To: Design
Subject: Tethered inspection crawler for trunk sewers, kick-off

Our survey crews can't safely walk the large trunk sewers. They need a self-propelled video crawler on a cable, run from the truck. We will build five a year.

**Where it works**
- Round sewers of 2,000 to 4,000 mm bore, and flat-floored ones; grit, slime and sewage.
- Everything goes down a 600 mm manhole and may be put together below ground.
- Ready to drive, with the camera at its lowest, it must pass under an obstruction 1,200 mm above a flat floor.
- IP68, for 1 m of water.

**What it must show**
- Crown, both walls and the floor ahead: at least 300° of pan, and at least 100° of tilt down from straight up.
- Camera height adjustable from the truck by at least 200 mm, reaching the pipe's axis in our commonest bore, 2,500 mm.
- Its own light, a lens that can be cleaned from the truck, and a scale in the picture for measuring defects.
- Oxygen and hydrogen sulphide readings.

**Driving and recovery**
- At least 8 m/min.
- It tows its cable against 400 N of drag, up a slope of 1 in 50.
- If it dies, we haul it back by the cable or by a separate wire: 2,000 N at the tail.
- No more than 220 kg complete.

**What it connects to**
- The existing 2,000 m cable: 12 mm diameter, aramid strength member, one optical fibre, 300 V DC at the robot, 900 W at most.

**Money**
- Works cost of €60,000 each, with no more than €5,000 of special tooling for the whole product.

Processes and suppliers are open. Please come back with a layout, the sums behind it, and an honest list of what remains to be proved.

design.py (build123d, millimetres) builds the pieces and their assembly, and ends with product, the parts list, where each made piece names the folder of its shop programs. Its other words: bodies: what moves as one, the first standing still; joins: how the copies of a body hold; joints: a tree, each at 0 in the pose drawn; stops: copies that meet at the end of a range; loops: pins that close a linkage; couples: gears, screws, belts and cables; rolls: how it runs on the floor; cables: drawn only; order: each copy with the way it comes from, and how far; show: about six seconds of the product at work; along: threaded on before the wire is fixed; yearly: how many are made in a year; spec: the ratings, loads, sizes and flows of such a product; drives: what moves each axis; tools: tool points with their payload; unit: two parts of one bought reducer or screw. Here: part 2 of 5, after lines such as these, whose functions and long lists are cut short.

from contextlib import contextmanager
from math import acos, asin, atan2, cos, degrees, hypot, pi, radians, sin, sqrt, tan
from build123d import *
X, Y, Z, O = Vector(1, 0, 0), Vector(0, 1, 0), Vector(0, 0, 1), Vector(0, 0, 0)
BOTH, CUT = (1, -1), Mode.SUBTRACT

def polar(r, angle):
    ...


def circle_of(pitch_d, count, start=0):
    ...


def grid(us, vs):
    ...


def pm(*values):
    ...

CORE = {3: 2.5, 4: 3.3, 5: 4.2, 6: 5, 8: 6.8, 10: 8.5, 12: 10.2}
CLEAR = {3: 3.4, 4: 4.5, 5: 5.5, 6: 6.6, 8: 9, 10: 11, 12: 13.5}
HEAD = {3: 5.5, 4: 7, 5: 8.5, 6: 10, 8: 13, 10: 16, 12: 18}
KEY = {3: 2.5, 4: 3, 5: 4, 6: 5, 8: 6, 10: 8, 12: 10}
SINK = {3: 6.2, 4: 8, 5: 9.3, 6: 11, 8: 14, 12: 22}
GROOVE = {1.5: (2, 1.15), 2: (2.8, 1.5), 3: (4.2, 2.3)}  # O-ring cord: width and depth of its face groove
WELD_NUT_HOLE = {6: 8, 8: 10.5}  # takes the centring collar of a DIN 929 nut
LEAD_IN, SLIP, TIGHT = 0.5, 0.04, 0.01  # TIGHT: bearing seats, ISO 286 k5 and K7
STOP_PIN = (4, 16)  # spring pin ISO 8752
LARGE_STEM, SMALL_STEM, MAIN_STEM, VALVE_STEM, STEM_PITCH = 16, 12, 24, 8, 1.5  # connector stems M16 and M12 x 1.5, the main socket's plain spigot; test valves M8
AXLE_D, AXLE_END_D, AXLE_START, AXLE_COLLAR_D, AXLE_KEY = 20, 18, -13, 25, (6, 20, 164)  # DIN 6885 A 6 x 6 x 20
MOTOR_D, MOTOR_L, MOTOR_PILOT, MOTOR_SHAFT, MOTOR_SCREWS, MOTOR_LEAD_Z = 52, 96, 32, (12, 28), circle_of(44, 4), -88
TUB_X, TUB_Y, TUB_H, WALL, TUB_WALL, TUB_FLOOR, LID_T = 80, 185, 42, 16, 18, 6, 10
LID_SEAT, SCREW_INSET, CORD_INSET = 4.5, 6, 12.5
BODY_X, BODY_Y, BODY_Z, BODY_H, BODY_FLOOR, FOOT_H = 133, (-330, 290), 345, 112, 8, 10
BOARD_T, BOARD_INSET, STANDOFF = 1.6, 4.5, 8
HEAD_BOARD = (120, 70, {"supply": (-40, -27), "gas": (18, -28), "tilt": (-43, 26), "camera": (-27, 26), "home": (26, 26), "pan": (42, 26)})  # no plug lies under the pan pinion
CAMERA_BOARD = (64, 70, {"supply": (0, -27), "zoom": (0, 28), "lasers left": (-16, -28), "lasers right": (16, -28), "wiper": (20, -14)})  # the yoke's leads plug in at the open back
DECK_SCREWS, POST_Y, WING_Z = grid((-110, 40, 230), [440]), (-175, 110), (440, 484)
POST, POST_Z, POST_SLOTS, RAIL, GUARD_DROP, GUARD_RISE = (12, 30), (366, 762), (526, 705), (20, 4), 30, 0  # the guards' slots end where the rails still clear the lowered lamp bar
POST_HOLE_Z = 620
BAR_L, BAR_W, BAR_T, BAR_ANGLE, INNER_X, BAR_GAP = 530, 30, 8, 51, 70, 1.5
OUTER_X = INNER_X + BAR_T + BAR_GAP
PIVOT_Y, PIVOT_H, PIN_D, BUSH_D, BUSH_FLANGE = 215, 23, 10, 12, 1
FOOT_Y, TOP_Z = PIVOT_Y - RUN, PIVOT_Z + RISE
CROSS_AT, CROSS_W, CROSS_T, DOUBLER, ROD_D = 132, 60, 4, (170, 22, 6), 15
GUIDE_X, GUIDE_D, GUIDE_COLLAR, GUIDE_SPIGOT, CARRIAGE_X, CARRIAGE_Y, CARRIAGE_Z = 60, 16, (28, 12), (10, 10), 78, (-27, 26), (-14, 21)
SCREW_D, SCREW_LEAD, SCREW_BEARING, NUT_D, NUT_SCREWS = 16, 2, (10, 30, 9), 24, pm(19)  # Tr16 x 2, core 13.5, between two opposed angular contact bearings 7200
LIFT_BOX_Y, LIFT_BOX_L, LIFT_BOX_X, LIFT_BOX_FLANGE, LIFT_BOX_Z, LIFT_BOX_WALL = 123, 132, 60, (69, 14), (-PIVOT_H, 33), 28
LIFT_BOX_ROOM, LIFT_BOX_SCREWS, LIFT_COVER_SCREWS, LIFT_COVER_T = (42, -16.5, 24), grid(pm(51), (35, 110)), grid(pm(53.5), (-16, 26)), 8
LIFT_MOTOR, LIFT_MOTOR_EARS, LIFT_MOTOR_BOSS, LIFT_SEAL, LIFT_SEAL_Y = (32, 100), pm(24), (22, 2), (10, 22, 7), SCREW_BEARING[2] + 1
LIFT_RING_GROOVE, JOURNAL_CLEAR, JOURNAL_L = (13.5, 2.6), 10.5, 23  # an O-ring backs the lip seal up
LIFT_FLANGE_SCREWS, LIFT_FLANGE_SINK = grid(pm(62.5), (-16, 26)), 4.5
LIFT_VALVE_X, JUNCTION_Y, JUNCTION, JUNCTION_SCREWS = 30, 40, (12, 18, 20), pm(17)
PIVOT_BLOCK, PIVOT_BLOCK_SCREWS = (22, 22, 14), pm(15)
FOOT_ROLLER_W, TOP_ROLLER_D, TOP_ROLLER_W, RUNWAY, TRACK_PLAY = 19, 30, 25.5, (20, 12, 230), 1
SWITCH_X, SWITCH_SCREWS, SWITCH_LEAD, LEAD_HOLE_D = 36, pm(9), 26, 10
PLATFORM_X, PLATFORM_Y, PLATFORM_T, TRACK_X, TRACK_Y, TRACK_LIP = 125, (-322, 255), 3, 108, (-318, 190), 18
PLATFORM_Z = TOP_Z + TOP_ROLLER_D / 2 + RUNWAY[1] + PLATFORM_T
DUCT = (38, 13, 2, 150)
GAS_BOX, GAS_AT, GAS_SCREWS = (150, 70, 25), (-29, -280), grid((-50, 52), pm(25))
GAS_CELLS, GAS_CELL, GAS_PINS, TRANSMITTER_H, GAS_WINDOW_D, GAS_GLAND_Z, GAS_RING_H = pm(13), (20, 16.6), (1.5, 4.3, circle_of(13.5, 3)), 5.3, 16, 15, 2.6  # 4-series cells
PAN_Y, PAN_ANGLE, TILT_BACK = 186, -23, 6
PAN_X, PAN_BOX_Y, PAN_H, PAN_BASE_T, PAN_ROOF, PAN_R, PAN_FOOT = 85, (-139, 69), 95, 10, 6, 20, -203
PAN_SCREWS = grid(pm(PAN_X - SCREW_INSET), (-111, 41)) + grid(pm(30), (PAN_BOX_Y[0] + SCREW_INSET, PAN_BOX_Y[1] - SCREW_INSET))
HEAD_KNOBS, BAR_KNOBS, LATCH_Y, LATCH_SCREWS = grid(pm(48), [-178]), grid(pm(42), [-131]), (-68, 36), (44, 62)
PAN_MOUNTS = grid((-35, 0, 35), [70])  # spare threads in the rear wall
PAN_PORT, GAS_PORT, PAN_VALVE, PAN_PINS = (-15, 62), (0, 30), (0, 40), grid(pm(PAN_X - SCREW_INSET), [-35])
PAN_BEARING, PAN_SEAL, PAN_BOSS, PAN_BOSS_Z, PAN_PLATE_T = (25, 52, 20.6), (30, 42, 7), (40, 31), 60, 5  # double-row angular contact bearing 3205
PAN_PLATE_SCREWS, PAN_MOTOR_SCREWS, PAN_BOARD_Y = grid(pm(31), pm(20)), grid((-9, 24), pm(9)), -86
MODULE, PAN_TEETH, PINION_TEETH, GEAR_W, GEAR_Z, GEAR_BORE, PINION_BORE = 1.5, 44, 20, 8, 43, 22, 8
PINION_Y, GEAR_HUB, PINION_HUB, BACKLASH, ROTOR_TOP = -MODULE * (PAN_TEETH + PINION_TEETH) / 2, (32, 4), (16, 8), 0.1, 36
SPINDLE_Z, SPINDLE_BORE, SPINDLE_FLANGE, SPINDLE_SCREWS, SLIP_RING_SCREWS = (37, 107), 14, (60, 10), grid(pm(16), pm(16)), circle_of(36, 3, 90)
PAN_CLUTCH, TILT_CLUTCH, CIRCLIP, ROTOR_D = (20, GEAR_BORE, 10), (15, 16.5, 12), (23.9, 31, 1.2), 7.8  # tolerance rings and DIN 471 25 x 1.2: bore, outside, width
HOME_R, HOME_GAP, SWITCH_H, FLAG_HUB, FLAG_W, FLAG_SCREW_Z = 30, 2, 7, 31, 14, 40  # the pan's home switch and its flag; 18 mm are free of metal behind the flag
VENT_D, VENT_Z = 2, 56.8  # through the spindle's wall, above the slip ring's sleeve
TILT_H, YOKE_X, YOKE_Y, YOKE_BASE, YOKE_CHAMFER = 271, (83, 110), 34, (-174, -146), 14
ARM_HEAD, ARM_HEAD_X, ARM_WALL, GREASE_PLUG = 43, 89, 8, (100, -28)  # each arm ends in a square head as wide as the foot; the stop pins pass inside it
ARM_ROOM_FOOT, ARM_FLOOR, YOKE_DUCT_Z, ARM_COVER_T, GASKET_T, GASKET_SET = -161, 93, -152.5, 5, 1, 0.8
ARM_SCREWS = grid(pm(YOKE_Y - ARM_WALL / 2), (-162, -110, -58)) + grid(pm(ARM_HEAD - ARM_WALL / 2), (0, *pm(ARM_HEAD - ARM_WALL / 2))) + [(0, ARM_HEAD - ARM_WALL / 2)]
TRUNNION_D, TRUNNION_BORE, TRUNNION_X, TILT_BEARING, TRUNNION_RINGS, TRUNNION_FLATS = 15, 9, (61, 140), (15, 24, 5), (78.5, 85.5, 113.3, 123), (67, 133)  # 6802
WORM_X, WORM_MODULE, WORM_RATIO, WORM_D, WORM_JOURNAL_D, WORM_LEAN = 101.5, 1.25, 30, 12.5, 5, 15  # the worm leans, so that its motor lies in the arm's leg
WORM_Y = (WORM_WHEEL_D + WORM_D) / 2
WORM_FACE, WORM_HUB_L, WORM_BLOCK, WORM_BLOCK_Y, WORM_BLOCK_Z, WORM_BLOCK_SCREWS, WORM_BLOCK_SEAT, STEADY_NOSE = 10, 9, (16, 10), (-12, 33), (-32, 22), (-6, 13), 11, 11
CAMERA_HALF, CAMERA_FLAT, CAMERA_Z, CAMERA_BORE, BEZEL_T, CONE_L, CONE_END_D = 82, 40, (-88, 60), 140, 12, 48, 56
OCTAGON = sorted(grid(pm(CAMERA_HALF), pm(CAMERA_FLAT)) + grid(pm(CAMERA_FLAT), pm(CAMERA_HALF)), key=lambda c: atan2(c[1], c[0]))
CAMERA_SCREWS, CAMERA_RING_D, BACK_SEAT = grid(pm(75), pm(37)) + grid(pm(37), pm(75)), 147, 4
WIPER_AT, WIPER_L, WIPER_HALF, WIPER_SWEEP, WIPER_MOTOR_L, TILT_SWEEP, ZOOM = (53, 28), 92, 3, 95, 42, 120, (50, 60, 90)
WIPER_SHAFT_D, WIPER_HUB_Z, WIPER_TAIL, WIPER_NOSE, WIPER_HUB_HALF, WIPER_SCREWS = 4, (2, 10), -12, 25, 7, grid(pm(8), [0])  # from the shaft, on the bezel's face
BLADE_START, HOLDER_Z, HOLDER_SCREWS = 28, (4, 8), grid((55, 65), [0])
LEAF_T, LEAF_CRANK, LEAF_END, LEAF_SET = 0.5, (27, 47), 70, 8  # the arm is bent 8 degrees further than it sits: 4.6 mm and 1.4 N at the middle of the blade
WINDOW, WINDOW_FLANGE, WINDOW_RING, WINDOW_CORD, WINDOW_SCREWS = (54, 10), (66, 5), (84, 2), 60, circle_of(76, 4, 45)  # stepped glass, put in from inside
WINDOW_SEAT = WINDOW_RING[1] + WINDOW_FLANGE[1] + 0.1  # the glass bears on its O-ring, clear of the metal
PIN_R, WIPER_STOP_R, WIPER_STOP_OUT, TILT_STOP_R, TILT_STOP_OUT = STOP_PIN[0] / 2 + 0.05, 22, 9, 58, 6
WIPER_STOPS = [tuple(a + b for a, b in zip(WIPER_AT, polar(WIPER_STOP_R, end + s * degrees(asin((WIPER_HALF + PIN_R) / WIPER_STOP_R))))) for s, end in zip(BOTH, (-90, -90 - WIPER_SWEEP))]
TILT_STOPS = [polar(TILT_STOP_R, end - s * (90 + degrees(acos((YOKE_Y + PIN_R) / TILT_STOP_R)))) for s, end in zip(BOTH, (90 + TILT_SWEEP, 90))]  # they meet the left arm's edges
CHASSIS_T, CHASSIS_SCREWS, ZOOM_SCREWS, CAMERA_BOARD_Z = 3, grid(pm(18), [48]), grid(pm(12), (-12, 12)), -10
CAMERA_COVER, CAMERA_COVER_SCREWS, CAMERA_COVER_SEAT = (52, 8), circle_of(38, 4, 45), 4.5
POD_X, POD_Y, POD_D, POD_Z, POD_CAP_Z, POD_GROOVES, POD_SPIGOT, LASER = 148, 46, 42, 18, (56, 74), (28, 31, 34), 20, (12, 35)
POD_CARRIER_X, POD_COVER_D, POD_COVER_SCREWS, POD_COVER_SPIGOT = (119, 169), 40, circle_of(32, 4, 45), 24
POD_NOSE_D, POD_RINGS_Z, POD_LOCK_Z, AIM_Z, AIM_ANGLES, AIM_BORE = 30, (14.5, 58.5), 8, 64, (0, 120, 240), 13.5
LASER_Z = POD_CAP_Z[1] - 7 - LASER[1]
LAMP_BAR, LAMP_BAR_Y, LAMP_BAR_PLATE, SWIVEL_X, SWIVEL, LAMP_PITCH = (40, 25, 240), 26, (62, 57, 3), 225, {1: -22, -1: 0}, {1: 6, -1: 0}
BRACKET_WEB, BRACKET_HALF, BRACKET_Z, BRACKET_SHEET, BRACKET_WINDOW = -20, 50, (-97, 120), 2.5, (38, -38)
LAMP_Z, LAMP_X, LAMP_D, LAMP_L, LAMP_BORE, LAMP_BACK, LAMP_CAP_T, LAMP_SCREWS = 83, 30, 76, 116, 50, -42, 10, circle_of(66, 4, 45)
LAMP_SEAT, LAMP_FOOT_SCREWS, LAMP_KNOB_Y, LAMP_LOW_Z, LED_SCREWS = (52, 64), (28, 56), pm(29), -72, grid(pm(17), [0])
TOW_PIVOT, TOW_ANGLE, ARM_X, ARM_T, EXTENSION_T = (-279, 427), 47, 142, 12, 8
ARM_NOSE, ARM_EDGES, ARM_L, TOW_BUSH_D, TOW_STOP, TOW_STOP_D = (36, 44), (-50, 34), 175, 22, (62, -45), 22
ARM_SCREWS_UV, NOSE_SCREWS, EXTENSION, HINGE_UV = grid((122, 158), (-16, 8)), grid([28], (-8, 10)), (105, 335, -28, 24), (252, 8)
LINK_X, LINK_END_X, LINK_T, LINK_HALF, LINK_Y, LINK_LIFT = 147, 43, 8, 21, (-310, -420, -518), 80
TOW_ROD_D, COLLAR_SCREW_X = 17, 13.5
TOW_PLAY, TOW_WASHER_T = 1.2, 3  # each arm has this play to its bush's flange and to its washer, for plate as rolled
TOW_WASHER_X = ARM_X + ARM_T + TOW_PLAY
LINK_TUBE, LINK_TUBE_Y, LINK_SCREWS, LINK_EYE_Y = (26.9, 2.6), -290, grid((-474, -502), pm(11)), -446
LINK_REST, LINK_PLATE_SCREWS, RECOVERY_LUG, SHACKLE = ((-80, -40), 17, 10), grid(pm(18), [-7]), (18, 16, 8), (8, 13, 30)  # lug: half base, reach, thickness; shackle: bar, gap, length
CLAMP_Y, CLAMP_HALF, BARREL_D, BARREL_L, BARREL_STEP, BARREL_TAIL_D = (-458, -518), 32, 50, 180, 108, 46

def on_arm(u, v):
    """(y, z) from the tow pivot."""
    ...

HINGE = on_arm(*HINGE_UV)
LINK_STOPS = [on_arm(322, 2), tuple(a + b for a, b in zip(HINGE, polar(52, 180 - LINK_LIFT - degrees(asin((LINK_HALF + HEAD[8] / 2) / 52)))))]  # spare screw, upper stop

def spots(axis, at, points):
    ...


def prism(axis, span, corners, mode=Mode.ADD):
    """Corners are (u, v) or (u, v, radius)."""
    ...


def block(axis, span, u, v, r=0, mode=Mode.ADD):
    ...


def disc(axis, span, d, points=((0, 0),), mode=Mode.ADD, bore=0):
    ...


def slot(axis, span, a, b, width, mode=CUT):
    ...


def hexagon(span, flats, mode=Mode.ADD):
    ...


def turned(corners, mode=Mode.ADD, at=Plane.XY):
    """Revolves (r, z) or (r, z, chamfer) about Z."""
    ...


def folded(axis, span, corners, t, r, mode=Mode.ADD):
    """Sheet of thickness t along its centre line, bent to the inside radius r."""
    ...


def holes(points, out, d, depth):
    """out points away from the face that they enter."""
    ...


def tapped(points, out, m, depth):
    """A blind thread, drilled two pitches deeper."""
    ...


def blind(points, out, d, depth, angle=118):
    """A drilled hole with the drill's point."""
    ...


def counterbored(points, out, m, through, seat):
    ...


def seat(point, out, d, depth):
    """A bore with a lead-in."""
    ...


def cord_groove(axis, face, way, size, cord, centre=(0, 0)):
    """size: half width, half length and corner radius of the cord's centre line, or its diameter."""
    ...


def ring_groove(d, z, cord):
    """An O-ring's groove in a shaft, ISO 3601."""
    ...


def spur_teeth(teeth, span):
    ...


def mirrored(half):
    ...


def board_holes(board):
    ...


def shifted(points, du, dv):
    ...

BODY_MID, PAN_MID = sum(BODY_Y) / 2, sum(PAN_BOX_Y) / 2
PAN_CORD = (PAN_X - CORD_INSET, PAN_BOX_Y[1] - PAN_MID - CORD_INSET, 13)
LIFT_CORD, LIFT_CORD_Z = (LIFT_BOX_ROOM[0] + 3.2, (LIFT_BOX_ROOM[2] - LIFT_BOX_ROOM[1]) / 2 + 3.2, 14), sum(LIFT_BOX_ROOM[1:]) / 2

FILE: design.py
def make_carriage():
    y0, y1 = CARRIAGE_Y
    with BuildPart() as p:
        prism("Y", CARRIAGE_Y, mirrored([(CARRIAGE_X, CARRIAGE_Z[0], 3), (CARRIAGE_X, CARRIAGE_Z[1] - 6, 2), (CARRIAGE_X - 6, CARRIAGE_Z[1], 2)]))
        seat((0, y1, 0), Y, NUT_D, y1 - y0)
        tapped(spots("Y", y1, grid(NUT_SCREWS, [0])), Y, 5, 12)
        for s in BOTH:
            seat((s * GUIDE_X, y1, 0), Y, GUIDE_D + 2, y1 - y0)
            holes([(s * CARRIAGE_X, 0, 0)], X * s, 8, CARRIAGE_X - GUIDE_X)
    return p.part


def make_lift_motor_box():
    """The lip seal opens toward the water, with its back on a shoulder."""
    (half, z0, z1), shoulder = LIFT_BOX_ROOM, LIFT_SEAL_Y + LIFT_SEAL[2]
    with BuildPart() as p:
        block("Y", (0, LIFT_BOX_FLANGE[1]), LIFT_BOX_FLANGE[0], LIFT_BOX_Z, 3)
        block("Y", (0, LIFT_BOX_L), LIFT_BOX_X, LIFT_BOX_Z, 3)
        block("Y", (LIFT_BOX_WALL, LIFT_BOX_L), half, (z0, z1), 11, CUT)
        cord_groove("Y", LIFT_BOX_L, 1, LIFT_CORD, 2, (0, LIFT_CORD_Z))
        seat(O, -Y, SCREW_BEARING[1], SCREW_BEARING[2])  # H7: the outer ring slides in onto its shoulder
        seat((0, SCREW_BEARING[2], 0), -Y, LIFT_SEAL[1], shoulder - SCREW_BEARING[2])
        holes([(0, shoulder, 0)], -Y, *LIFT_RING_GROOVE)
        holes([O], -Y, JOURNAL_CLEAR, LIFT_BOX_WALL)
        holes([(0, LIFT_BOX_WALL, 0)], Y, LIFT_MOTOR_BOSS[0] + 1, LIFT_MOTOR_BOSS[1] + 1)
        holes(spots("Y", 0, LIFT_FLANGE_SCREWS), -Y, SINK[4], LIFT_FLANGE_SINK)
        holes(spots("Y", 0, LIFT_FLANGE_SCREWS), -Y, 4, LIFT_BOX_FLANGE[1])
        holes(spots("Y", 0, grid(pm(GUIDE_X), [0])), -Y, *GUIDE_SPIGOT)
        tapped(spots("Y", LIFT_BOX_WALL, grid(LIFT_MOTOR_EARS, [0])), Y, 4, 9)
        tapped(spots("Y", LIFT_BOX_L, LIFT_COVER_SCREWS), Y, 4, 9.5)
        tapped(spots("Z", -PIVOT_H, LIFT_BOX_SCREWS), -Z, 6, 11)
    return p.part


def make_lift_motor_cover():
    with BuildPart() as p:
        block("Z", (0, LIFT_COVER_T), LIFT_BOX_X, LIFT_BOX_Z, 3)
        holes(spots("Z", LIFT_COVER_T, LIFT_COVER_SCREWS), Z, CLEAR[4], LIFT_COVER_T)
        holes([(0, 0, LIFT_COVER_T)], Z, SMALL_STEM, LIFT_COVER_T)
        holes([(LIFT_VALVE_X, 0, LIFT_COVER_T)], Z, VALVE_STEM, LIFT_COVER_T)
    return p.part


def pivot_block(height):
    t, half, top = PIVOT_BLOCK
    with BuildPart() as p:
        prism("Z", (0, t), mirrored([(half, -height, 1), (half, top, 5)]))
        seat(O, -Z, BUSH_D, t)
        tapped(spots("Y", -height, grid(PIVOT_BLOCK_SCREWS, [t / 2])), -Y, 6, 11)
    return p.part


def make_deck_pivot():
    return pivot_block(PIVOT_H)


def make_platform_pivot():
    return pivot_block(PLATFORM_Z - PLATFORM_T - TOP_Z)


def scissor_bar(bores):
    """The end at +x is the fixed pivot: an M8 thread takes its pin."""
    with BuildPart() as p:
        slot("Z", (0, BAR_T), (-BAR_L / 2, 0), (BAR_L / 2, 0), BAR_W, Mode.ADD)
        holes([(-BAR_L / 2, 0, BAR_T), (0, 0, BAR_T)], Z, bores, BAR_T)
        holes([(BAR_L / 2, 0, BAR_T)], Z, 8, BAR_T)
    return p.part


def make_inner_bar():
    return scissor_bar(PIN_D)


def make_outer_bar():
    return scissor_bar(BUSH_D)


def make_doubler():
    length, width, t = DOUBLER
    with BuildPart() as p:
        block("Z", (0, t), length / 2, width / 2, 2)
        holes([(0, 0, t)], Z, BUSH_D + 1, t)
    return p.part


def cross_plate(half):
    with BuildPart() as p:
        block("Z", (0, CROSS_T), half, CROSS_W / 2)
    return p.part


def make_inner_cross_plate():
    return cross_plate(INNER_X)


def make_outer_cross_plate():
    return cross_plate(OUTER_X)


def cross_rod(half, d):
    with BuildPart() as p:
        turned([(0, -half), (d / 2, -half, LEAD_IN), (d / 2, half, LEAD_IN), (0, half)])
        for s in BOTH:
            tapped([(0, 0, s * half)], Z * s, 8, 14)
    return p.part


def make_scissor_rod():
    return cross_rod(INNER_X, ROD_D)


def make_foot_roller():
    bore = PIN_D / 2 + 0.05
    with BuildPart() as p:
        turned([(bore, 0, LEAD_IN), (PIVOT_H, 0, 1.5), (PIVOT_H, FOOT_ROLLER_W, 1.5), (bore, FOOT_ROLLER_W, LEAD_IN)])
    return p.part


def make_top_roller():
    bore, r = PIN_D / 2 + 0.05, TOP_ROLLER_D / 2
    with BuildPart() as p:
        turned([(bore, 0, LEAD_IN), (r, 0, 1), (r, TOP_ROLLER_W, 2.6), (9, TOP_ROLLER_W), (9, 16.2), (bore, 16.2)])
    return p.part


def make_guard_post():
    t, w = POST
    with BuildPart() as p:
        block("Z", (0, t), w / 2, (0, POST_Z[1] - POST_Z[0]), 1)
        for a, b in ((WING_Z[0] - GUARD_RISE, WING_Z[1] + GUARD_DROP), POST_SLOTS):
            slot("Z", (0, t), (0, a - POST_Z[0]), (0, b - POST_Z[0]), CLEAR[6])
        holes(spots("Z", t, grid(pm(7), [POST_Z[1] - POST_Z[0] - RAIL[0] / 2])), Z, 4, t)
        holes([(-w / 2, POST_HOLE_Z - POST_Z[0], t / 2)], -X, 5, w / 2)
    return p.part


def make_guard_rail():
    with BuildPart() as p:
        block("Z", (0, RAIL[1]), (POST_Y[0] - POST[1] / 2, POST_Y[1] + POST[1] / 2), RAIL[0] / 2, 2)
        holes(spots("Z", RAIL[1], [(y + dy, 0) for y in POST_Y for dy in pm(7)]), Z, CLEAR[4], RAIL[1])
    return p.part


def platform_pivot_screws():
    return shifted(grid(pm(OUTER_X + BAR_T + BAR_GAP + PIVOT_BLOCK[0] / 2), PIVOT_BLOCK_SCREWS), 0, PIVOT_Y)


def make_platform():
    with BuildPart() as p:
        block("Z", (-PLATFORM_T, 0), PLATFORM_X, PLATFORM_Y, 3)
        holes(spots("Z", 0, platform_pivot_screws()), Z, CLEAR[6], PLATFORM_T)
        holes(spots("Z", 0, shifted(HEAD_KNOBS, 0, PAN_Y)), Z, WELD_NUT_HOLE[8], PLATFORM_T)
        holes(spots("Z", 0, shifted(GAS_SCREWS, *GAS_AT)), Z, 3, PLATFORM_T)
        holes(spots("Z", 0, grid(GAS_CELLS, GAS_AT[1:])), Z, GAS_WINDOW_D, PLATFORM_T)
    return p.part


def make_track():
    """Its lip keeps the top roller under the runway."""
    drop = RUNWAY[1] + TOP_ROLLER_D + TRACK_PLAY + PLATFORM_T / 2
    with BuildPart() as p:
        folded("Y", [s * (TRACK_Y[1] - TRACK_Y[0]) / 2 for s in (-1, 1)], [(-PLATFORM_T / 2, 0), (-PLATFORM_T / 2, -drop), (-TRACK_LIP, -drop)], PLATFORM_T, 4)
    return p.part


def make_runway():
    width, t, length = RUNWAY
    with BuildPart() as p:
        block("Y", (0, length), (-width, 0), (-t, 0))
    return p.part


def make_stiffener():
    half, drop, t, length = DUCT
    with BuildPart() as p:
        folded("Y", (0, length), mirrored([(half - t / 2, 0), (half - t / 2, t / 2 - drop)]), t, 2)
    return p.part


def make_latch_keeper():
    with BuildPart() as p:
        prism("Z", (0, 3), mirrored([(14, 0), (14, 30, 4)]))
        block("Z", (0, 3), 7, (12, 22), 1.5, CUT)
    return p.part


def make_gas_sensor_box():
    """Each cell plugs its bore in an O-ring and looks down through the platform, which holds it in and keeps drips off it."""
    (length, width, h), middle = GAS_BOX, -GAS_AT[0]
    cells, duct = spots("Z", 0, shifted(grid(GAS_CELLS, [0]), middle, 0)), [(middle, width / 2, GAS_GLAND_Z)]
    with BuildPart() as p:
        prism("Y", (-width / 2, width / 2), [(-length / 2, 0), (length / 2 + 12, 0, 0.5), (length / 2 - 8, h, 6), (-length / 2, h, 4)])
        counterbored(spots("Z", h, GAS_SCREWS), Z, 3, h, 17)
        holes(cells, -Z, GAS_CELL[0] + 0.5, GAS_CELL[1] + TRANSMITTER_H + 0.1)
        holes(cells, -Z, GAS_CELL[0] + 3, GAS_RING_H)
        holes(duct, Y, SMALL_STEM, 10)
        blind(duct, Y, SMALL_STEM - STEM_PITCH, width / 2 + 4, 140)
    return p.part


# Pan box
def make_pan_box():
    with BuildPart() as p:
        block("Z", (PAN_BASE_T, PAN_H), PAN_X, PAN_BOX_Y, PAN_R)
        block("Z", (PAN_BASE_T, PAN_H - PAN_ROOF), PAN_X - WALL, (PAN_BOX_Y[0] + WALL, PAN_BOX_Y[1] - WALL), 9, CUT)
        block("Z", (PAN_BOSS_Z, PAN_H), *PAN_BOSS, 12)
        seat((0, 0, PAN_BOSS_Z), -Z, PAN_BEARING[1] - TIGHT, PAN_BEARING[2])
        disc("Z", (PAN_BOSS_Z, PAN_H - 3), PAN_SEAL[1], mode=CUT)
        disc("Z", (PAN_BOSS_Z, PAN_H), PAN_SEAL[0] + 2, mode=CUT)
        cord_groove("Z", PAN_BASE_T, -1, PAN_CORD, 3, (0, PAN_MID))
        tapped(spots("Z", PAN_BASE_T, PAN_SCREWS), -Z, 5, 9)
        tapped(spots("Z", PAN_BOSS_Z, PAN_PLATE_SCREWS), -Z, 4, 9)
        tapped(spots("Z", PAN_H, BAR_KNOBS), Z, 6, 13)
        tapped(spots("Y", PAN_BOX_Y[0], PAN_MOUNTS), -Y, 6, 8)
        holes([(-PAN_X, *PAN_PORT)], -X, LARGE_STEM, WALL)
        holes([(GAS_PORT[0], PAN_BOX_Y[0], GAS_PORT[1])], -Y, SMALL_STEM, WALL)
        holes(spots("Y", PAN_BOX_Y[1], [PAN_VALVE]), Y, VALVE_STEM, WALL)
        holes(spots("Z", PAN_BASE_T, PAN_PINS), -Z, STOP_PIN[0] + 0.2, STOP_PIN[1] / 2 + 2)
        for s in BOTH:
            tapped(spots("X", s * PAN_X, grid(LATCH_Y, LATCH_SCREWS)), X * s, 4, 8)
    return p.part


def make_pan_base():
    with BuildPart() as p:
        prism("Z", (0, PAN_BASE_T), mirrored([(PAN_X, PAN_FOOT, PAN_R), (PAN_X, PAN_BOX_Y[1], PAN_R)]))
        counterbored(spots("Z", 0, PAN_SCREWS), -Z, 5, PAN_BASE_T, LID_SEAT)
        holes(spots("Z", PAN_BASE_T, HEAD_KNOBS), Z, CLEAR[8], PAN_BASE_T)
        tapped(spots("Z", PAN_BASE_T, SLIP_RING_SCREWS + grid(SWITCH_SCREWS, [HOME_R]) + shifted(board_holes(HEAD_BOARD), 0, PAN_BOARD_Y)), Z, 3, 6)
        holes(spots("Z", PAN_BASE_T, PAN_PINS), Z, STOP_PIN[0], STOP_PIN[1] / 2)
    return p.part


def make_pan_plate():  # keeps the bearing in, and carries the gearmotor
    with BuildPart() as p:
        block("Z", (0, PAN_PLATE_T), PAN_BOSS[0], (PINION_Y - 17, PAN_BOSS[1]), 8)
        disc("Z", (0, PAN_PLATE_T), PAN_SEAL[1], mode=CUT)
        holes(spots("Z", PAN_PLATE_T, PAN_PLATE_SCREWS), Z, CLEAR[4], PAN_PLATE_T)
        holes(spots("Z", PAN_PLATE_T, shifted(PAN_MOTOR_SCREWS, 0, PINION_Y)), Z, CLEAR[3], PAN_PLATE_T)
        holes([(0, PINION_Y, PAN_PLATE_T)], Z, 10, PAN_PLATE_T)
    return p.part


def make_pan_spindle():  # the clutch ring lies between a step, which centres the gear, and the home flag
    r, gear, bore, land, flange = (PAN_BEARING[0] + TIGHT) / 2, (PAN_CLUTCH[0] - SLIP) / 2, SPINDLE_BORE / 2, (PAN_SEAL[0] - SLIP) / 2, (SPINDLE_FLANGE[0] - SLIP) / 2
    (start, top), shoulder, collar = SPINDLE_Z, GEAR_Z + GEAR_W + GEAR_HUB[1], PAN_BOSS_Z + PAN_BEARING[2]
    under, step_r, step_z = top - SPINDLE_FLANGE[1], (GEAR_BORE - SLIP) / 2, GEAR_Z + PAN_CLUTCH[2]
    with BuildPart() as p:
        turned([(bore, start, 1), (gear, start, LEAD_IN), (gear, step_z), (step_r, step_z, 0.3), (step_r, shoulder), (r, shoulder, 0.3), (r, collar), (land, collar, 1), (land, under),
                (flange, under, LEAD_IN), (flange, top, LEAD_IN), (bore, top, 1)])
        disc("Z", (PAN_BOSS_Z - CIRCLIP[2] - 0.1, PAN_BOSS_Z), CIRCLIP[1], mode=CUT, bore=CIRCLIP[0])
        counterbored(spots("Z", under, SPINDLE_SCREWS), -Z, 5, SPINDLE_FLANGE[1], LID_SEAT)
        holes([(0, -gear, FLAG_SCREW_Z)], -Y, 3, gear)
        holes([(0, -r, VENT_Z)], -Y, VENT_D, r)
    return p.part

def make_home_flag():  # screwed to the spindle, behind the clutch; its hub carries the gear and the clutch ring
    hub, half, reach, face = FLAG_HUB / 2, FLAG_W / 2, HOME_R + FLAG_W / 2, PAN_BASE_T + STANDOFF + SWITCH_H + HOME_GAP
    foot, top = SPINDLE_Z[0], GEAR_Z - 0.1
    with BuildPart() as p:
        prism("Z", (foot, top), mirrored([(hub, -hub, 11), (hub, 9, 9), (half, hub + 2, 6), (half, reach, 2)]))
        block("Z", (top - 1.5, top), hub, (hub, reach), mode=CUT)  # passes under the pinion
        block("Z", (face, foot), half, (HOME_R - half, reach), 2)
        seat((0, 0, top), Z, PAN_CLUTCH[0], top - foot)
        holes([(0, -hub, FLAG_SCREW_Z)], -Y, CLEAR[3], hub)
    return p.part


def spur_gear(teeth, bore, hub):
    d, length = hub
    spur_teeth(teeth, (0, GEAR_W))
    disc("Z", (GEAR_W, GEAR_W + length), d)
    seat((0, 0, GEAR_W + length), Z, bore, GEAR_W + length)


def make_pan_gear():
    with BuildPart() as p:
        spur_gear(PAN_TEETH, GEAR_BORE, GEAR_HUB)
    return p.part


def make_pan_pinion():
    with BuildPart() as p:
        spur_gear(PINION_TEETH, PINION_BORE, PINION_HUB)
        seat(O, -Z, PINION_BORE, GEAR_W)
        holes([(0, PINION_HUB[0] / 2, GEAR_W + PINION_HUB[1] / 2)], Y, 4, PINION_HUB[0] / 2)
    return p.part


# Yoke and camera
def worm_block_screws(heights):
    return grid(WORM_BLOCK_SCREWS, [z + WORM_BLOCK[1] / 2 for z in heights])


def leaning(points):
    """(y, z) in the arm, from across and along the worm."""
    c, s = polar(1, WORM_LEAN)
    return [(u * c + v * s, v * c - u * s) for u, v in points]


def arm_room():
    leg, head = YOKE_Y - ARM_WALL, ARM_HEAD - ARM_WALL
    return mirrored([(leg, ARM_ROOM_FOOT, 4.5), (leg, -head, 2), (head, -head, 4.5), (head, head, 4.5)])


def make_yoke():
    (inner, outer), (foot, floor) = YOKE_X, YOKE_BASE
    with BuildPart() as p:
        prism("Y", (-YOKE_Y, YOKE_Y), mirrored([(outer, foot), (outer, ARM_HEAD), (ARM_HEAD_X, ARM_HEAD), (inner, ARM_HEAD - ARM_HEAD_X + inner), (inner, floor + YOKE_CHAMFER, 9),
                                                (inner - YOKE_CHAMFER, floor, 9)]))
        block("Z", (foot, floor - 1), outer, ARM_HEAD)
        for s in BOTH:
            block("X", sorted((s * ARM_HEAD_X, s * outer)), ARM_HEAD, ARM_HEAD)
            prism("X", sorted((s * ARM_FLOOR, s * outer)), arm_room(), CUT)
            seat((s * ARM_FLOOR, 0, 0), X * s, TILT_BEARING[1] - TIGHT, TILT_BEARING[2])
            holes([(s * ARM_FLOOR, 0, 0)], X * s, 20, TILT_BEARING[2] + 0.4)
            seat((s * (ARM_FLOOR - TILT_BEARING[2] - 0.4), 0, 0), X * s, TRUNNION_D + 0.1, ARM_FLOOR - inner)
            holes([(s * ARM_FLOOR, 0, YOKE_DUCT_Z)], X * s, 9, ARM_FLOOR - 3)
            tapped(spots("X", s * outer, ARM_SCREWS), X * s, 3, 7.5)
        tapped(spots("X", ARM_FLOOR, leaning(worm_block_screws(WORM_BLOCK_Z))), X, 3, 6)
        holes(spots("Y", -ARM_HEAD, [GREASE_PLUG]), -Y, 3, ARM_WALL)
        seat((0, 0, foot), -Z, *SPINDLE_FLANGE)
        cord_groove("Z", foot + SPINDLE_FLANGE[1], -1, 24, 2)
        tapped(spots("Z", foot + SPINDLE_FLANGE[1], SPINDLE_SCREWS), -Z, 5, 13)
        holes([(0, 0, foot)], -Z, 18, floor - foot - 1.5)
    return p.part


def arm_outline(t):
    prism("Z", (0, t), mirrored([(YOKE_Y, YOKE_BASE[0], 2), (YOKE_Y, -ARM_HEAD, 3.5), (ARM_HEAD, -ARM_HEAD, 2), (ARM_HEAD, ARM_HEAD, 2)]))
    holes(spots("Z", t, ARM_SCREWS), Z, CLEAR[3], t)


def make_arm_cover():
    with BuildPart() as p:
        arm_outline(ARM_COVER_T)
        seat(O, -Z, TRUNNION_D + 0.1, ARM_COVER_T)
    return p.part


def make_arm_gasket():
    with BuildPart() as p:
        arm_outline(GASKET_T)
        prism("Z", (0, GASKET_T), arm_room(), CUT)
    return p.part


def trunnion(slotted):
    (start, end), r, bore, seat_r = TRUNNION_X, (TRUNNION_D - SLIP) / 2, TRUNNION_BORE / 2, (TRUNNION_D + TIGHT) / 2
    shoulder = WORM_X - WORM_FACE / 2
    with BuildPart() as p:
        turned([(bore, start, LEAD_IN), (r, start, LEAD_IN), (r, ARM_FLOOR - 5.5), (seat_r, ARM_FLOOR - 5), (seat_r, ARM_FLOOR), (8.7, ARM_FLOOR), (8.7, shoulder), (r, shoulder),
                (r, end, LEAD_IN), (bore, end, LEAD_IN)])
        for z in TRUNNION_RINGS:
            ring_groove(TRUNNION_D, z, 1.5)
        for z in TRUNNION_FLATS:
            block("Y", (r - 0.8, r + 1), r, (z - 3, z + 3), mode=CUT)
        if slotted:
            slot("Y", (-10, 0), (0, WORM_X - 5), (0, WORM_X + 2), 6)
    return p.part


def make_drive_trunnion():
    return trunnion(slotted=False)


def make_cable_trunnion():
    return trunnion(slotted=True)


def make_worm_bracket():  # takes the gearmotor's M10 x 1 nose
    t, h = WORM_BLOCK
    with BuildPart() as p:
        block("X", (0, t), WORM_BLOCK_Y, (0, h), 1)
        holes([(WORM_X - ARM_FLOOR, WORM_Y, h)], Z, 10, h)
        counterbored(spots("X", t, worm_block_screws([0])), X, 3, t, WORM_BLOCK_SEAT)
    return p.part


def make_worm_steady():  # its nose reaches round the wheel to the worm's end
    (t, h), tail, tip = WORM_BLOCK, WORM_BLOCK_Y[0], WORM_Y + 4.5
    with BuildPart() as p:
        prism("X", (0, t), [(tail, 0, 1), (10, 0, 6), (19, -STEADY_NOSE, 1), (tip, -STEADY_NOSE, 1), (tip, 0, 1), (19.5, 0, 3.2), (17.5, h, 1), (tail, h, 1)])
        holes([(WORM_X - ARM_FLOOR, WORM_Y, 0)], Z, WORM_JOURNAL_D, STEADY_NOSE)
        counterbored(spots("X", t, worm_block_screws([0])), X, 3, t, WORM_BLOCK_SEAT)
    return p.part


def make_camera_housing():
    z0, z1 = CAMERA_Z
    boss = TRUNNION_X[0] + 1
    with BuildPart() as p:
        prism("Z", CAMERA_Z, [(*c, 6) for c in OCTAGON])
        disc("Z", (15, z1), CAMERA_BORE, mode=CUT)
        disc("Z", (z0, -15), CAMERA_BORE, mode=CUT)
        with BuildSketch(Plane.XY.offset(-15)) as waist:  # bosses for the trunnions
            Circle(CAMERA_BORE / 2)
            Rectangle(2 * boss, CAMERA_BORE, mode=Mode.INTERSECT)
            fillet(waist.vertices(), 11)
        extrude(amount=30, mode=CUT)
        for z, way in ((z1, 1), (z0, -1)):
            cord_groove("Z", z, way, CAMERA_RING_D, 2)
            tapped(spots("Z", z, CAMERA_SCREWS), Z * way, 4, 9.5)
        for s in BOTH:
            seat((s * CAMERA_HALF, 0, 0), X * s, TRUNNION_D, CAMERA_HALF - boss)
            holes([(s * TRUNNION_FLATS[0], 0, 15)], Z, 4, 15)
        seat((0, CAMERA_HALF, 0), Y, POD_COVER_SPIGOT, CAMERA_HALF / 2)  # service port over the camera board
        tapped(spots("Y", CAMERA_HALF, CAMERA_COVER_SCREWS), Y, 3, 6.5)
        blind(spots("X", -CAMERA_HALF, TILT_STOPS), -X, STOP_PIN[0], STOP_PIN[1] - TILT_STOP_OUT)
    return p.part


def camera_back_section():
    corner, end = round(hypot(CAMERA_HALF, CAMERA_FLAT)), CONE_END_D / 2
    return [(CAMERA_BORE / 2, 0), (corner, 0), (corner, 8), (end + 4, CONE_L), (end, CONE_L), (end, CONE_L + 4), (end - 1, CONE_L + 5), (0, CONE_L + 5), (0, CONE_L - 6), (end, CONE_L - 6), (CAMERA_BORE / 2, 12)]


def make_camera_back():
    with BuildPart() as p:
        turned(camera_back_section())
        prism("Z", (0, CONE_L + 5), [(*c, 6) for c in OCTAGON], Mode.INTERSECT)
        counterbored(spots("Z", CONE_L, CAMERA_SCREWS), Z, 4, CONE_L, BACK_SEAT)
    return p.part


def make_camera_cover():
    (d, t), spigot = CAMERA_COVER, (POD_COVER_SPIGOT - SLIP) / 2
    with BuildPart() as p:
        turned([(0, -7), (spigot, -7, LEAD_IN), (spigot, 0), (d / 2, 0), (d / 2, t, 3), (0, t)])
        ring_groove(POD_COVER_SPIGOT, -3.5, 1.5)
        counterbored(spots("Z", t, CAMERA_COVER_SCREWS), Z, 3, t, CAMERA_COVER_SEAT)
    return p.part


def make_bezel():
    with BuildPart() as p:
        prism("Z", (0, BEZEL_T), [(*c, 6) for c in OCTAGON])
        disc("Z", (0, WINDOW_RING[1]), WINDOW_RING[0] + 0.4, mode=CUT)
        disc("Z", (0, WINDOW_SEAT), WINDOW_FLANGE[0] + 0.4, mode=CUT)
        cord_groove("Z", WINDOW_SEAT, -1, WINDOW_CORD, 2)
        disc("Z", (0, BEZEL_T), WINDOW[0] + 0.4, mode=CUT)
        tapped(spots("Z", WINDOW_RING[1], WINDOW_SCREWS), -Z, 3, 7)
        holes(spots("Z", BEZEL_T, WIPER_STOPS), Z, STOP_PIN[0], STOP_PIN[1] - WIPER_STOP_OUT)
        counterbored(spots("Z", BEZEL_T, CAMERA_SCREWS), Z, 4, BEZEL_T, 8)
        holes([(*WIPER_AT, BEZEL_T)], Z, 10, BEZEL_T)
        holes([(*WIPER_AT, 0)], -Z, 14, GROOVE[1.5][1])  # seals the wiper motor's thread
        tapped(spots("Z", 0, CHASSIS_SCREWS), -Z, 4, 7.5)
    return p.part


def make_window_ring():
    d, t = WINDOW_RING
    with BuildPart() as p:
        disc("Z", (0, t), d, bore=WINDOW[0])
        holes(spots("Z", t, WINDOW_SCREWS), Z, CLEAR[3], t)
    return p.part


def make_camera_chassis():
    y, top = ZOOM[1] / 2 + CHASSIS_T / 2, CAMERA_Z[1] - CHASSIS_T / 2
    with BuildPart() as p:
        folded("X", (-33, 33), [(y, -48), (y, top), (54, top)], CHASSIS_T, 4)
        holes(spots("Z", CAMERA_Z[1], CHASSIS_SCREWS), Z, CLEAR[4], CHASSIS_T)
        holes(spots("Y", y + CHASSIS_T / 2, ZOOM_SCREWS), Y, CLEAR[3], CHASSIS_T)
        holes(spots("Y", y + CHASSIS_T / 2, shifted(board_holes(CAMERA_BOARD), 0, CAMERA_BOARD_Z)), Y, 3, CHASSIS_T)
    return p.part


def make_wiper_hub():
    """Its nose meets the stop pins; its set screw bears on the shaft's flat."""
    (z0, z1), half = WIPER_HUB_Z, WIPER_HUB_HALF
    side = [(WIPER_TAIL, half, 3), (11, half, 3), (16, WIPER_HALF, 4), (WIPER_NOSE, WIPER_HALF, 1)]
    with BuildPart() as p:
        prism("Z", WIPER_HUB_Z, side + [(u, -v, r) for u, v, r in reversed(side)])
        holes([(0, 0, z1)], Z, WIPER_SHAFT_D, z1 - z0)
        holes(spots("Z", z1, WIPER_SCREWS), Z, 3, z1 - z0)
        holes([(0, half, (z0 + z1) / 2)], Y, 3, half)
    return p.part


def make_wiper_arm():
    """A leaf spring. It lies across the shaft's end, which sets the hub's height."""
    root, tip = WIPER_HUB_Z[1] + LEAF_T / 2, HOLDER_Z[1] + LEAF_T / 2
    with BuildPart() as p:
        folded("Y", (-WIPER_HALF, WIPER_HALF), [(WIPER_TAIL, root), (LEAF_CRANK[0], root), (LEAF_CRANK[1], tip), (LEAF_END, tip)], LEAF_T, 3)
        block("Z", (0, root + LEAF_T), (WIPER_TAIL, LEAF_END), WIPER_HALF, 1.5, Mode.INTERSECT)
        holes(spots("Z", root + LEAF_T, WIPER_SCREWS + HOLDER_SCREWS), Z, CLEAR[3], root)
    return p.part


def make_blade_holder():
    with BuildPart() as p:
        block("Z", HOLDER_Z, (BLADE_START, WIPER_L), WIPER_HALF, 1)
        holes(spots("Z", HOLDER_Z[1], HOLDER_SCREWS), Z, 3, HOLDER_Z[1] - HOLDER_Z[0])
    return p.part


def make_pod_carrier():
    (x0, x1), reach = POD_CARRIER_X, POD_Y + POD_D / 2
    with BuildPart() as p:
        prism("X", POD_CARRIER_X, mirrored([(12, -23, 8), (24, -14, 7), (reach - 9, -14, 2), (reach, -5, 2), (reach, POD_Z, 1), (23, POD_Z, 3.5), (12, 23, 8)]))
        seat((x0, 0, 0), -X, TRUNNION_D, x1 - x0)
        seat((x1, 0, 0), X, POD_COVER_SPIGOT, x1 - TRUNNION_X[1] - 1)
        tapped(spots("X", x1, POD_COVER_SCREWS), X, 3, 6)
        holes([(TRUNNION_FLATS[1], 0, 23)], Z, 4, 23)
        for s in BOTH:
            seat((POD_X, s * POD_Y, POD_Z), Z, POD_SPIGOT, POD_Z + 6)
            holes([(x1, s * POD_Y, POD_LOCK_Z)], X, 3, x1 - POD_X)
            holes([(POD_X + 4, s * reach, 0)], Y * s, CORE[6], reach)
            holes([(POD_X + 4, s * reach, 0)], Y * s, 6, 8)
    return p.part


def make_pod_carrier_cover():
    spigot = (POD_COVER_SPIGOT - SLIP) / 2
    with BuildPart() as p:
        turned([(0, -7), (spigot, -7, LEAD_IN), (spigot, 0), (POD_COVER_D / 2, 0), (POD_COVER_D / 2, 3, LEAD_IN), (0, 3)])
        ring_groove(POD_COVER_SPIGOT, -3.5, 1.5)
        holes(spots("Z", 3, POD_COVER_SCREWS), Z, CLEAR[3], 3)
    return p.part


def make_laser_pod():
    """The laser rocks in a short socket; three screws under the cap aim it, 1.4 degrees either way."""
    r, spigot, nose, top = POD_D / 2, (POD_SPIGOT - SLIP) / 2, (POD_NOSE_D - SLIP) / 2, POD_CAP_Z[1] - 6
    with BuildPart() as p:
        turned([(4, 4), (spigot, 4, LEAD_IN), (spigot, POD_Z), (r, POD_Z, LEAD_IN), (r, POD_CAP_Z[0], 0.3), (nose, POD_CAP_Z[0]), (nose, top, LEAD_IN), (AIM_BORE / 2, top, LEAD_IN),
                (AIM_BORE / 2, LASER_Z + 2), (LASER[0] / 2, LASER_Z + 2), (LASER[0] / 2, LASER_Z), (4, LASER_Z)])
        for d, z in zip((POD_SPIGOT, POD_NOSE_D), POD_RINGS_Z):
            ring_groove(d, z, 1.5)
        for z in POD_GROOVES:
            disc("Z", (z - 0.55, z + 0.55), POD_D + 2, mode=CUT, bore=POD_D - 2)
        for angle in AIM_ANGLES:
            holes([(*polar(nose, angle), AIM_Z)], Vector(polar(1, angle)), 3, nose)
    return p.part


def make_pod_cap():
    z0, z1 = POD_CAP_Z
    with BuildPart() as p:
        turned([(POD_NOSE_D / 2, z0, LEAD_IN), (POD_D / 2, z0, 0.3), (POD_D / 2, z1, 1), (7, z1, LEAD_IN), (7, z1 - 2), (11, z1 - 2), (11, z1 - 5.7), (POD_NOSE_D / 2, z1 - 5.7)])
        holes([(-POD_D / 2, 0, AIM_Z)], -X, 3, POD_D / 2)
    return p.part


# Lamps
def make_lamp_bar():
    w, h, half = LAMP_BAR
    with BuildPart() as p:
        block("X", (-half, half), w / 2, h / 2, 3)
        block("X", (-half, half), w / 2 - 2, h / 2 - 2, 1, CUT)
        holes(spots("Z", h / 2, grid(pm(SWIVEL_X), [0])), Z, CLEAR[8], h)
    return p.part


def make_lamp_bar_plate():
    half, length, t = LAMP_BAR_PLATE
    with BuildPart() as p:
        block("Z", (0, t), half, (4 - LAMP_BAR[0] / 2, length - LAMP_BAR[0] / 2), 4)
        holes(spots("Z", t, shifted(BAR_KNOBS, 0, PAN_Y - LAMP_BAR_Y)), Z, CLEAR[6], t)
    return p.part


def make_lamp_bracket():
    """Its origin is the swivel, on top of the lamp bar."""
    t, web, (z0, z1), (half, low) = BRACKET_SHEET, BRACKET_WEB, BRACKET_Z, BRACKET_WINDOW
    with BuildPart() as p:
        folded("Z", BRACKET_Z, [(web - 32, t / 2 - BRACKET_HALF), (web - t / 2, t / 2 - BRACKET_HALF), (web - t / 2, BRACKET_HALF - t / 2), (web - 32, BRACKET_HALF - t / 2)], t, t)
        prism("Y", (-BRACKET_HALF, BRACKET_HALF), [(web - 13, z0), (web + 1, z0), (web + 1, z1), (web - 13, z1), (web - 32, 45), (web - 32, -10)], Mode.INTERSECT)
        block("X", (web - t, web), half, (low, 2 * t + 3), mode=CUT)
        folded("Y", (3 - half, half - 3), [(web - t / 2, 2 * t + 4), (web - t / 2, t / 2), (12, t / 2)], t, t)
        holes([(0, 0, t)], Z, WELD_NUT_HOLE[8], t)
        for z in (LAMP_Z, LAMP_LOW_Z):
            holes([(web, 0, z)], X, 9, t)
            for y in LAMP_KNOB_Y:
                slot("X", (web - t, web), (y, z - 7), (y, z + 7), CLEAR[6])
    return p.part


def make_lamp_foot():
    t = LAMP_X - BRACKET_WEB - LAMP_D / 2 + 1
    with BuildPart() as p:
        block("Z", (0, t), 40, 11, 4)
        holes(spots("Z", t, grid(LAMP_KNOB_Y, [0])), Z, 6, t)
        counterbored(spots("Z", 0, [(LAMP_BACK + z, 0) for z in LAMP_FOOT_SCREWS]), -Z, 4, t, 7.5)
    return p.part


def make_lamp_body():
    r, bore, (a, b) = LAMP_D / 2, LAMP_BORE / 2, LAMP_SEAT
    with BuildPart() as p:
        turned([(bore, 0, LEAD_IN), (r, 0, LEAD_IN), (r, LAMP_L, LEAD_IN), (28.1, LAMP_L), (28.1, LAMP_L - 5.2), (bore - 2, LAMP_L - 5.2), (bore - 2, b), (4, b), (4, a), (bore, a)])
        for z in (b - 4, LAMP_L - 14, LAMP_L - 8):
            disc("Z", (z - 0.55, z + 0.55), LAMP_D + 2, mode=CUT, bore=LAMP_D - 1.6)
        block("X", (-r, 1 - r), 12, (0, b + 20), mode=CUT)
        tapped(spots("X", 1 - r, grid([0], LAMP_FOOT_SCREWS)), -X, 4, 5.6)
        tapped(spots("Z", 0, LAMP_SCREWS), -Z, 3, 7)
        tapped(spots("Z", LAMP_L, LAMP_SCREWS), Z, 3, 7)
        holes(spots("Z", b, LED_SCREWS), Z, 3, b - a)
    return p.part


def make_lamp_back():
    r, spigot = LAMP_D / 2, (LAMP_BORE - SLIP) / 2
    with BuildPart() as p:
        turned([(0, -7), (spigot, -7, LEAD_IN), (spigot, 0), (r, 0, LEAD_IN), (r, 6), (18, LAMP_CAP_T), (0, LAMP_CAP_T)])
        ring_groove(LAMP_BORE, -3.5, 2)
        holes([(0, 0, LAMP_CAP_T)], Z, SMALL_STEM, LAMP_CAP_T + 7)
        counterbored(spots("Z", LAMP_CAP_T, LAMP_SCREWS), Z, 3, LAMP_CAP_T, 4)
    return p.part


def make_lamp_ring():
    with BuildPart() as p:
        turned([(23, 0), (LAMP_D / 2, 0, LEAD_IN), (LAMP_D / 2, LAMP_CAP_T, 2), (23, LAMP_CAP_T, 3)])
        counterbored(spots("Z", LAMP_CAP_T, LAMP_SCREWS), Z, 3, LAMP_CAP_T, 4)
    return p.part


# Tow bail
def make_tow_arm():
    (y, z), (top, low), (c, s) = ARM_NOSE, ARM_EDGES, polar(1, TOW_ANGLE)
    with BuildPart() as p:
        prism("Z", (0, ARM_T), [((top + z * c) / s, z, 6), (*on_arm(ARM_L, top), 4), (*on_arm(ARM_L, 20), 4), (*on_arm(90, low), 20), (y, (y * s - low) / c, 20), (y, z, 2)])
        holes([(0, 0, ARM_T)], Z, TOW_BUSH_D, ARM_T)
        holes(spots("Z", ARM_T, NOSE_SCREWS), Z, 6, ARM_T)
        holes(spots("Z", ARM_T, [on_arm(*uv) for uv in ARM_SCREWS_UV]), Z, CLEAR[8], ARM_T)
    return p.part


def make_tow_extension():
    u0, u1, v0, v1 = EXTENSION
    with BuildPart() as p:
        prism("Z", (0, EXTENSION_T), [(*on_arm(u, v), r) for u, v, r in ((u0, v0, 4), (u1, v0, 18), (u1, v1, 18), (u0, v1, 4))])
        holes(spots("Z", EXTENSION_T, [on_arm(*uv) for uv in ARM_SCREWS_UV] + LINK_STOPS), Z, 8, EXTENSION_T)
        holes([(*HINGE, EXTENSION_T)], Z, PIN_D, EXTENSION_T)
    return p.part


def make_link_rest():
    """Welded to the extension; the link's bar lies on it with its lower edge."""
    (y0, y1), h, t = LINK_REST
    with BuildPart() as p:
        prism("Z", (0, t), [(y0, -LINK_HALF, 1), (y0 + 6, -LINK_HALF - h, 3), (y1, -LINK_HALF - h, 3), (y1, -LINK_HALF, 1)])
    return p.part


def make_recovery_lug():
    half, reach, t = RECOVERY_LUG
    with BuildPart() as p:
        prism("Z", (-t / 2, t / 2), [(0, -half), (reach + 13, -11, 10), (reach + 13, 11, 10), (0, half)])
        holes([(reach, 0, t / 2)], Z, CLEAR[SHACKLE[0]], t)
    return p.part


def make_tow_bush():
    r, flange, length, bore = (TOW_BUSH_D - 0.1) / 2, ARM_X - TOW_PLAY - BODY_X, TOW_WASHER_X - BODY_X, CLEAR[12] / 2
    with BuildPart() as p:
        turned([(bore, 0), (17, 0, LEAD_IN), (17, flange), (r, flange), (r, length, LEAD_IN), (bore, length)])
    return p.part


def make_tow_washer():
    with BuildPart() as p:
        turned([(CLEAR[12] / 2, 0), (22, 0, LEAD_IN), (22, TOW_WASHER_T, 1), (CLEAR[12] / 2, TOW_WASHER_T)])
    return p.part


def make_stop_sleeve():
    length = ARM_X + ARM_T + 1 - BODY_X + 3
    with BuildPart() as p:
        turned([(CLEAR[12] / 2, 0), (TOW_STOP_D / 2, 0, LEAD_IN), (TOW_STOP_D / 2, length, LEAD_IN), (CLEAR[12] / 2, length)])
    return p.part


def make_tow_rod():
    return cross_rod(ARM_X - EXTENSION_T, TOW_ROD_D)


def make_link_bar():
    with BuildPart() as p:
        folded("Z", (-LINK_HALF, LINK_HALF), [(LINK_X, LINK_HALF), (LINK_X, LINK_Y[0]), (LINK_END_X, LINK_Y[1]), (LINK_END_X, LINK_Y[2])], LINK_T, 1.5 * LINK_T)
        fillet(p.edges().filter_by(Axis.X).group_by(Axis.Y)[-1], LINK_HALF - 1)
        holes([(LINK_X + LINK_T / 2, 0, 0)], X, BUSH_D, LINK_T)
        holes(spots("X", LINK_END_X + LINK_T / 2, LINK_SCREWS), X, CLEAR[8], LINK_T)
    return p.part


def make_link_tube():
    half = LINK_X - LINK_T / 2
    with BuildPart() as p:
        disc("X", (-half, half), LINK_TUBE[0], bore=LINK_TUBE[0] - 2 * LINK_TUBE[1])
        holes([(70, 0, -LINK_TUBE[0] / 2)], -Z, 4, LINK_TUBE[1] + 1)  # vent
    return p.part


def make_link_gusset():
    with BuildPart() as p:
        prism("Z", (0, 4), [(8, 0), (50, 0), (50, 6), (6, 50), (0, 50), (0, 8)])
    return p.part


def make_link_plate():
    with BuildPart() as p:
        block("Z", (0, 3), LINK_END_X + 6, 15, 2)
        holes(spots("Z", 3, LINK_PLATE_SCREWS), Z, 5, 3)
    return p.part


def make_link_collar():
    bore = LINK_TUBE[0] / 2 + 0.3
    with BuildPart() as p:
        turned([(bore, -20), (21, -20, 2), (21, -7), (26, -7, 2), (26, 7, 2), (21, 7), (21, 20, 2), (bore, 20)])
        holes([(-21, 0, COLLAR_SCREW_X)], -X, 6, 21)
    return p.part


def make_termination_clamp():
    half, length = LINK_END_X - LINK_T / 2, CLAMP_Y[0] - CLAMP_Y[1]
    with BuildPart() as p:
        prism("Y", (-length, 0), mirrored([(half - 13, -CLAMP_HALF), (half, 13 - CLAMP_HALF), (half, CLAMP_HALF - 13), (half - 13, CLAMP_HALF)]))
        seat(O, Y, BARREL_D, length)
        holes([(0, -length / 2, -CLAMP_HALF)], -Z, 6, CLAMP_HALF)
        for s in BOTH:
            tapped(spots("X", s * half, shifted(LINK_SCREWS, -CLAMP_Y[0], 0)), X * s, 8, 10.5)
    return p.part


def make_termination_barrel():
    """The tether's aramid is potted in its cone."""
    r, tail = (BARREL_D - 0.1) / 2, BARREL_TAIL_D / 2
    with BuildPart() as p:
        turned([(8, BARREL_L), (tail, BARREL_L, 3), (tail, BARREL_STEP), (r, BARREL_STEP, 1), (r, 0), (29, 0, LEAD_IN), (29, -10, 1), (20, -10, LEAD_IN), (20, 20), (14, 60), (8, 60)])
        tapped(spots("Z", -10, circle_of(49, 4, 45)), -Z, 3, 6)
    return p.part


def make_termination_cap():
    with BuildPart() as p:
        turned([(0, -7), (19.98, -7, LEAD_IN), (19.98, 0), (29, 0, LEAD_IN), (29, 5, 1), (0, 5)])
        ring_groove(40, -3.5, 2)
        holes([(0, 0, 5)], Z, LARGE_STEM, 12)
        holes(spots("Z", 5, circle_of(49, 4, 45)), Z, CLEAR[3], 5)
    return p.part


# Bought parts
def cap_screw(m, length):
    head = HEAD[m] / 2
    with BuildPart() as p:
        turned([(0, -length), (m / 2, -length, m / 10), (m / 2, 0), (head, 0), (head, m, m / 12), (0, m)])
        hexagon((0.45 * m, m), KEY[m], CUT)
    return p.part


def button_screw(m, length):
    head, h = {3: 5.7, 4: 7.6, 6: 10.5}[m] / 2, 0.55 * m
    with BuildPart() as p:
        turned([(0, -length), (m / 2, -length, m / 10), (m / 2, 0), (head, 0), (head, 0.15 * h), (0.82 * head, 0.6 * h), (0.45 * head, h), (0, h)])
        hexagon((0.3 * h, h), {3: 2, 4: 2.5, 6: 4}[m], CUT)
    return p.part


def set_screw(m, length):
    with BuildPart() as p:
        turned([(0, -length), (m / 2, -length, m / 10), (m / 2, 0), (0, 0)])
        hexagon((-m / 2, 0), m / 2, CUT)
    return p.part


def shoulder_screw(length):
    r = (PIN_D - SLIP) / 2
    with BuildPart() as p:
        turned([(0, -8), (4, -8, 0.6), (4, 0), (r, 0, 0.2), (r, length), (8, length), (8, length + 7, 0.6), (0, length + 7)])
        hexagon((length + 3, length + 7), 5, CUT)
    return p.part


def sleeve(bore, outside, length, flange=0):
    with BuildPart() as p:
        disc("Z", (0, length), outside, bore=bore)
        if flange:
            disc("Z", (-BUSH_FLANGE, 0), flange, bore=bore)
    return p.part


def nut(m, flats, h):
    with BuildPart() as p:
        hexagon((0, h), flats)
        holes([(0, 0, h)], Z, m, h)
    return p.part


def bearing_ring(size, inner):
    bore, outside, width = size
    race = bore + 0.32 * (outside - bore)
    return sleeve(bore, race, width) if inner else sleeve(race + 0.5, outside, width)


def angular_ring(size, inner):
    bore, outside, width = size
    low, high = [(bore + share * (outside - bore)) / 2 + (0 if inner else 0.1) for share in (0.32, 0.62)]
    edge = (bore if inner else outside) / 2
    with BuildPart() as p:
        turned([(low, 0), (low, width / 3), (high, 2 * width / 3), (high, width), (edge, width), (edge, 0)])
    return p.part


def lip_seal(size):
    bore, outside, width = size[0] / 2, size[1] / 2, size[2]
    with BuildPart() as p:
        turned([(outside + 0.05, 0), (outside + 0.05, width), (bore + 0.5, width), (bore + 0.5, width - 1.5), (bore - 0.15, 1.5), (bore + 1.2, 0.6), (bore + 1.8, width - 1.5),
                (outside - 1.3, width - 1.5), (outside - 1.3, 0)])
    return p.part


def o_ring(bore, cord):
    with BuildPart() as p:
        Torus((bore + cord) / 2, cord / 2)
    return p.part


def cord_ring(size, cord):
    with BuildPart() as p:
        with BuildSketch(mode=Mode.PRIVATE) as line:
            RectangleRounded(2 * size[0], 2 * size[1], size[2])
        path = line.sketch.wire()
        with BuildSketch(Plane(path @ 0, z_dir=path % 0)):
            Circle(cord / 2)
        sweep(path=path)
    return p.part


def axle_key():
    width, length = AXLE_KEY[:2]
    with BuildPart() as p:
        slot("Y", (0, width), (0, (width - length) / 2 + 0.02), (0, (length - width) / 2 - 0.02), width - 0.02, Mode.ADD)
    return p.part

def wheel_gearmotor():
    face = -TUB_WALL
    with BuildPart() as p:
        turned([(0, face - MOTOR_L), (24, face - MOTOR_L, 2), (24, face - 65), (MOTOR_D / 2, face - 65, 1), (MOTOR_D / 2, face), (MOTOR_PILOT / 2 - 0.02, face), (MOTOR_PILOT / 2 - 0.02, face + 4, LEAD_IN),
                (6.03, face + 4), (6.03, face - 20), (0, face - 20)])
        holes(spots("Z", face, MOTOR_SCREWS), Z, 4, 9)
    return p.part


def wheel_gearmotor_shaft():
    d, length = MOTOR_SHAFT
    with BuildPart() as p:
        turned([(0, -TUB_WALL - 19.8), (5.99, -TUB_WALL - 19.8), (5.99, length - TUB_WALL, LEAD_IN), (0, length - TUB_WALL)])
        block("Z", (AXLE_START + 1, length - TUB_WALL - 2), (0, d / 2 + 1.5), 1.99)
    return p.part


def lift_gearmotor():
    (d, length), (boss, height) = LIFT_MOTOR, LIFT_MOTOR_BOSS
    with BuildPart() as p:
        turned([(0, -length), (d / 2 - 1, -length, 1), (d / 2 - 1, -42), (d / 2, -42), (d / 2, 0), (boss / 2, 0), (boss / 2, height, LEAD_IN), (3.03, height), (3.03, -12), (0, -12)])
        block("Z", (-4, 0), 29, 15, 8)
        holes([O], Z, 6.06, 12)
        holes(spots("Z", 0, grid(LIFT_MOTOR_EARS, [0])), Z, CLEAR[4], 4)
    return p.part


def motor_shaft(d, inside, length, flat=0):
    with BuildPart() as p:
        turned([(0, -inside), (d / 2, -inside), (d / 2, length, 0.3), (0, length)])
        if flat:
            block("Z", (length - flat, length), d, (d / 2 - 0.5, d), mode=CUT)
    return p.part


def pan_gearmotor():
    with BuildPart() as p:
        block("Z", (0, 25), (-15, 31), 16, 4)
        disc("X", (31, 62), 24, [(0, 12.5)])
        holes([O], -Z, PINION_BORE + 0.1, 15)
        holes(spots("Z", 0, PAN_MOTOR_SCREWS), -Z, 3, 7)
    return p.part


def small_gearmotor(length, nose, shaft):
    with BuildPart() as p:
        turned([(0, -length), (8, -length, 1), (8, 0), (5, 0), (5, nose, LEAD_IN), (shaft / 2 + 0.04, nose), (shaft / 2 + 0.04, -6), (0, -6)])
    return p.part
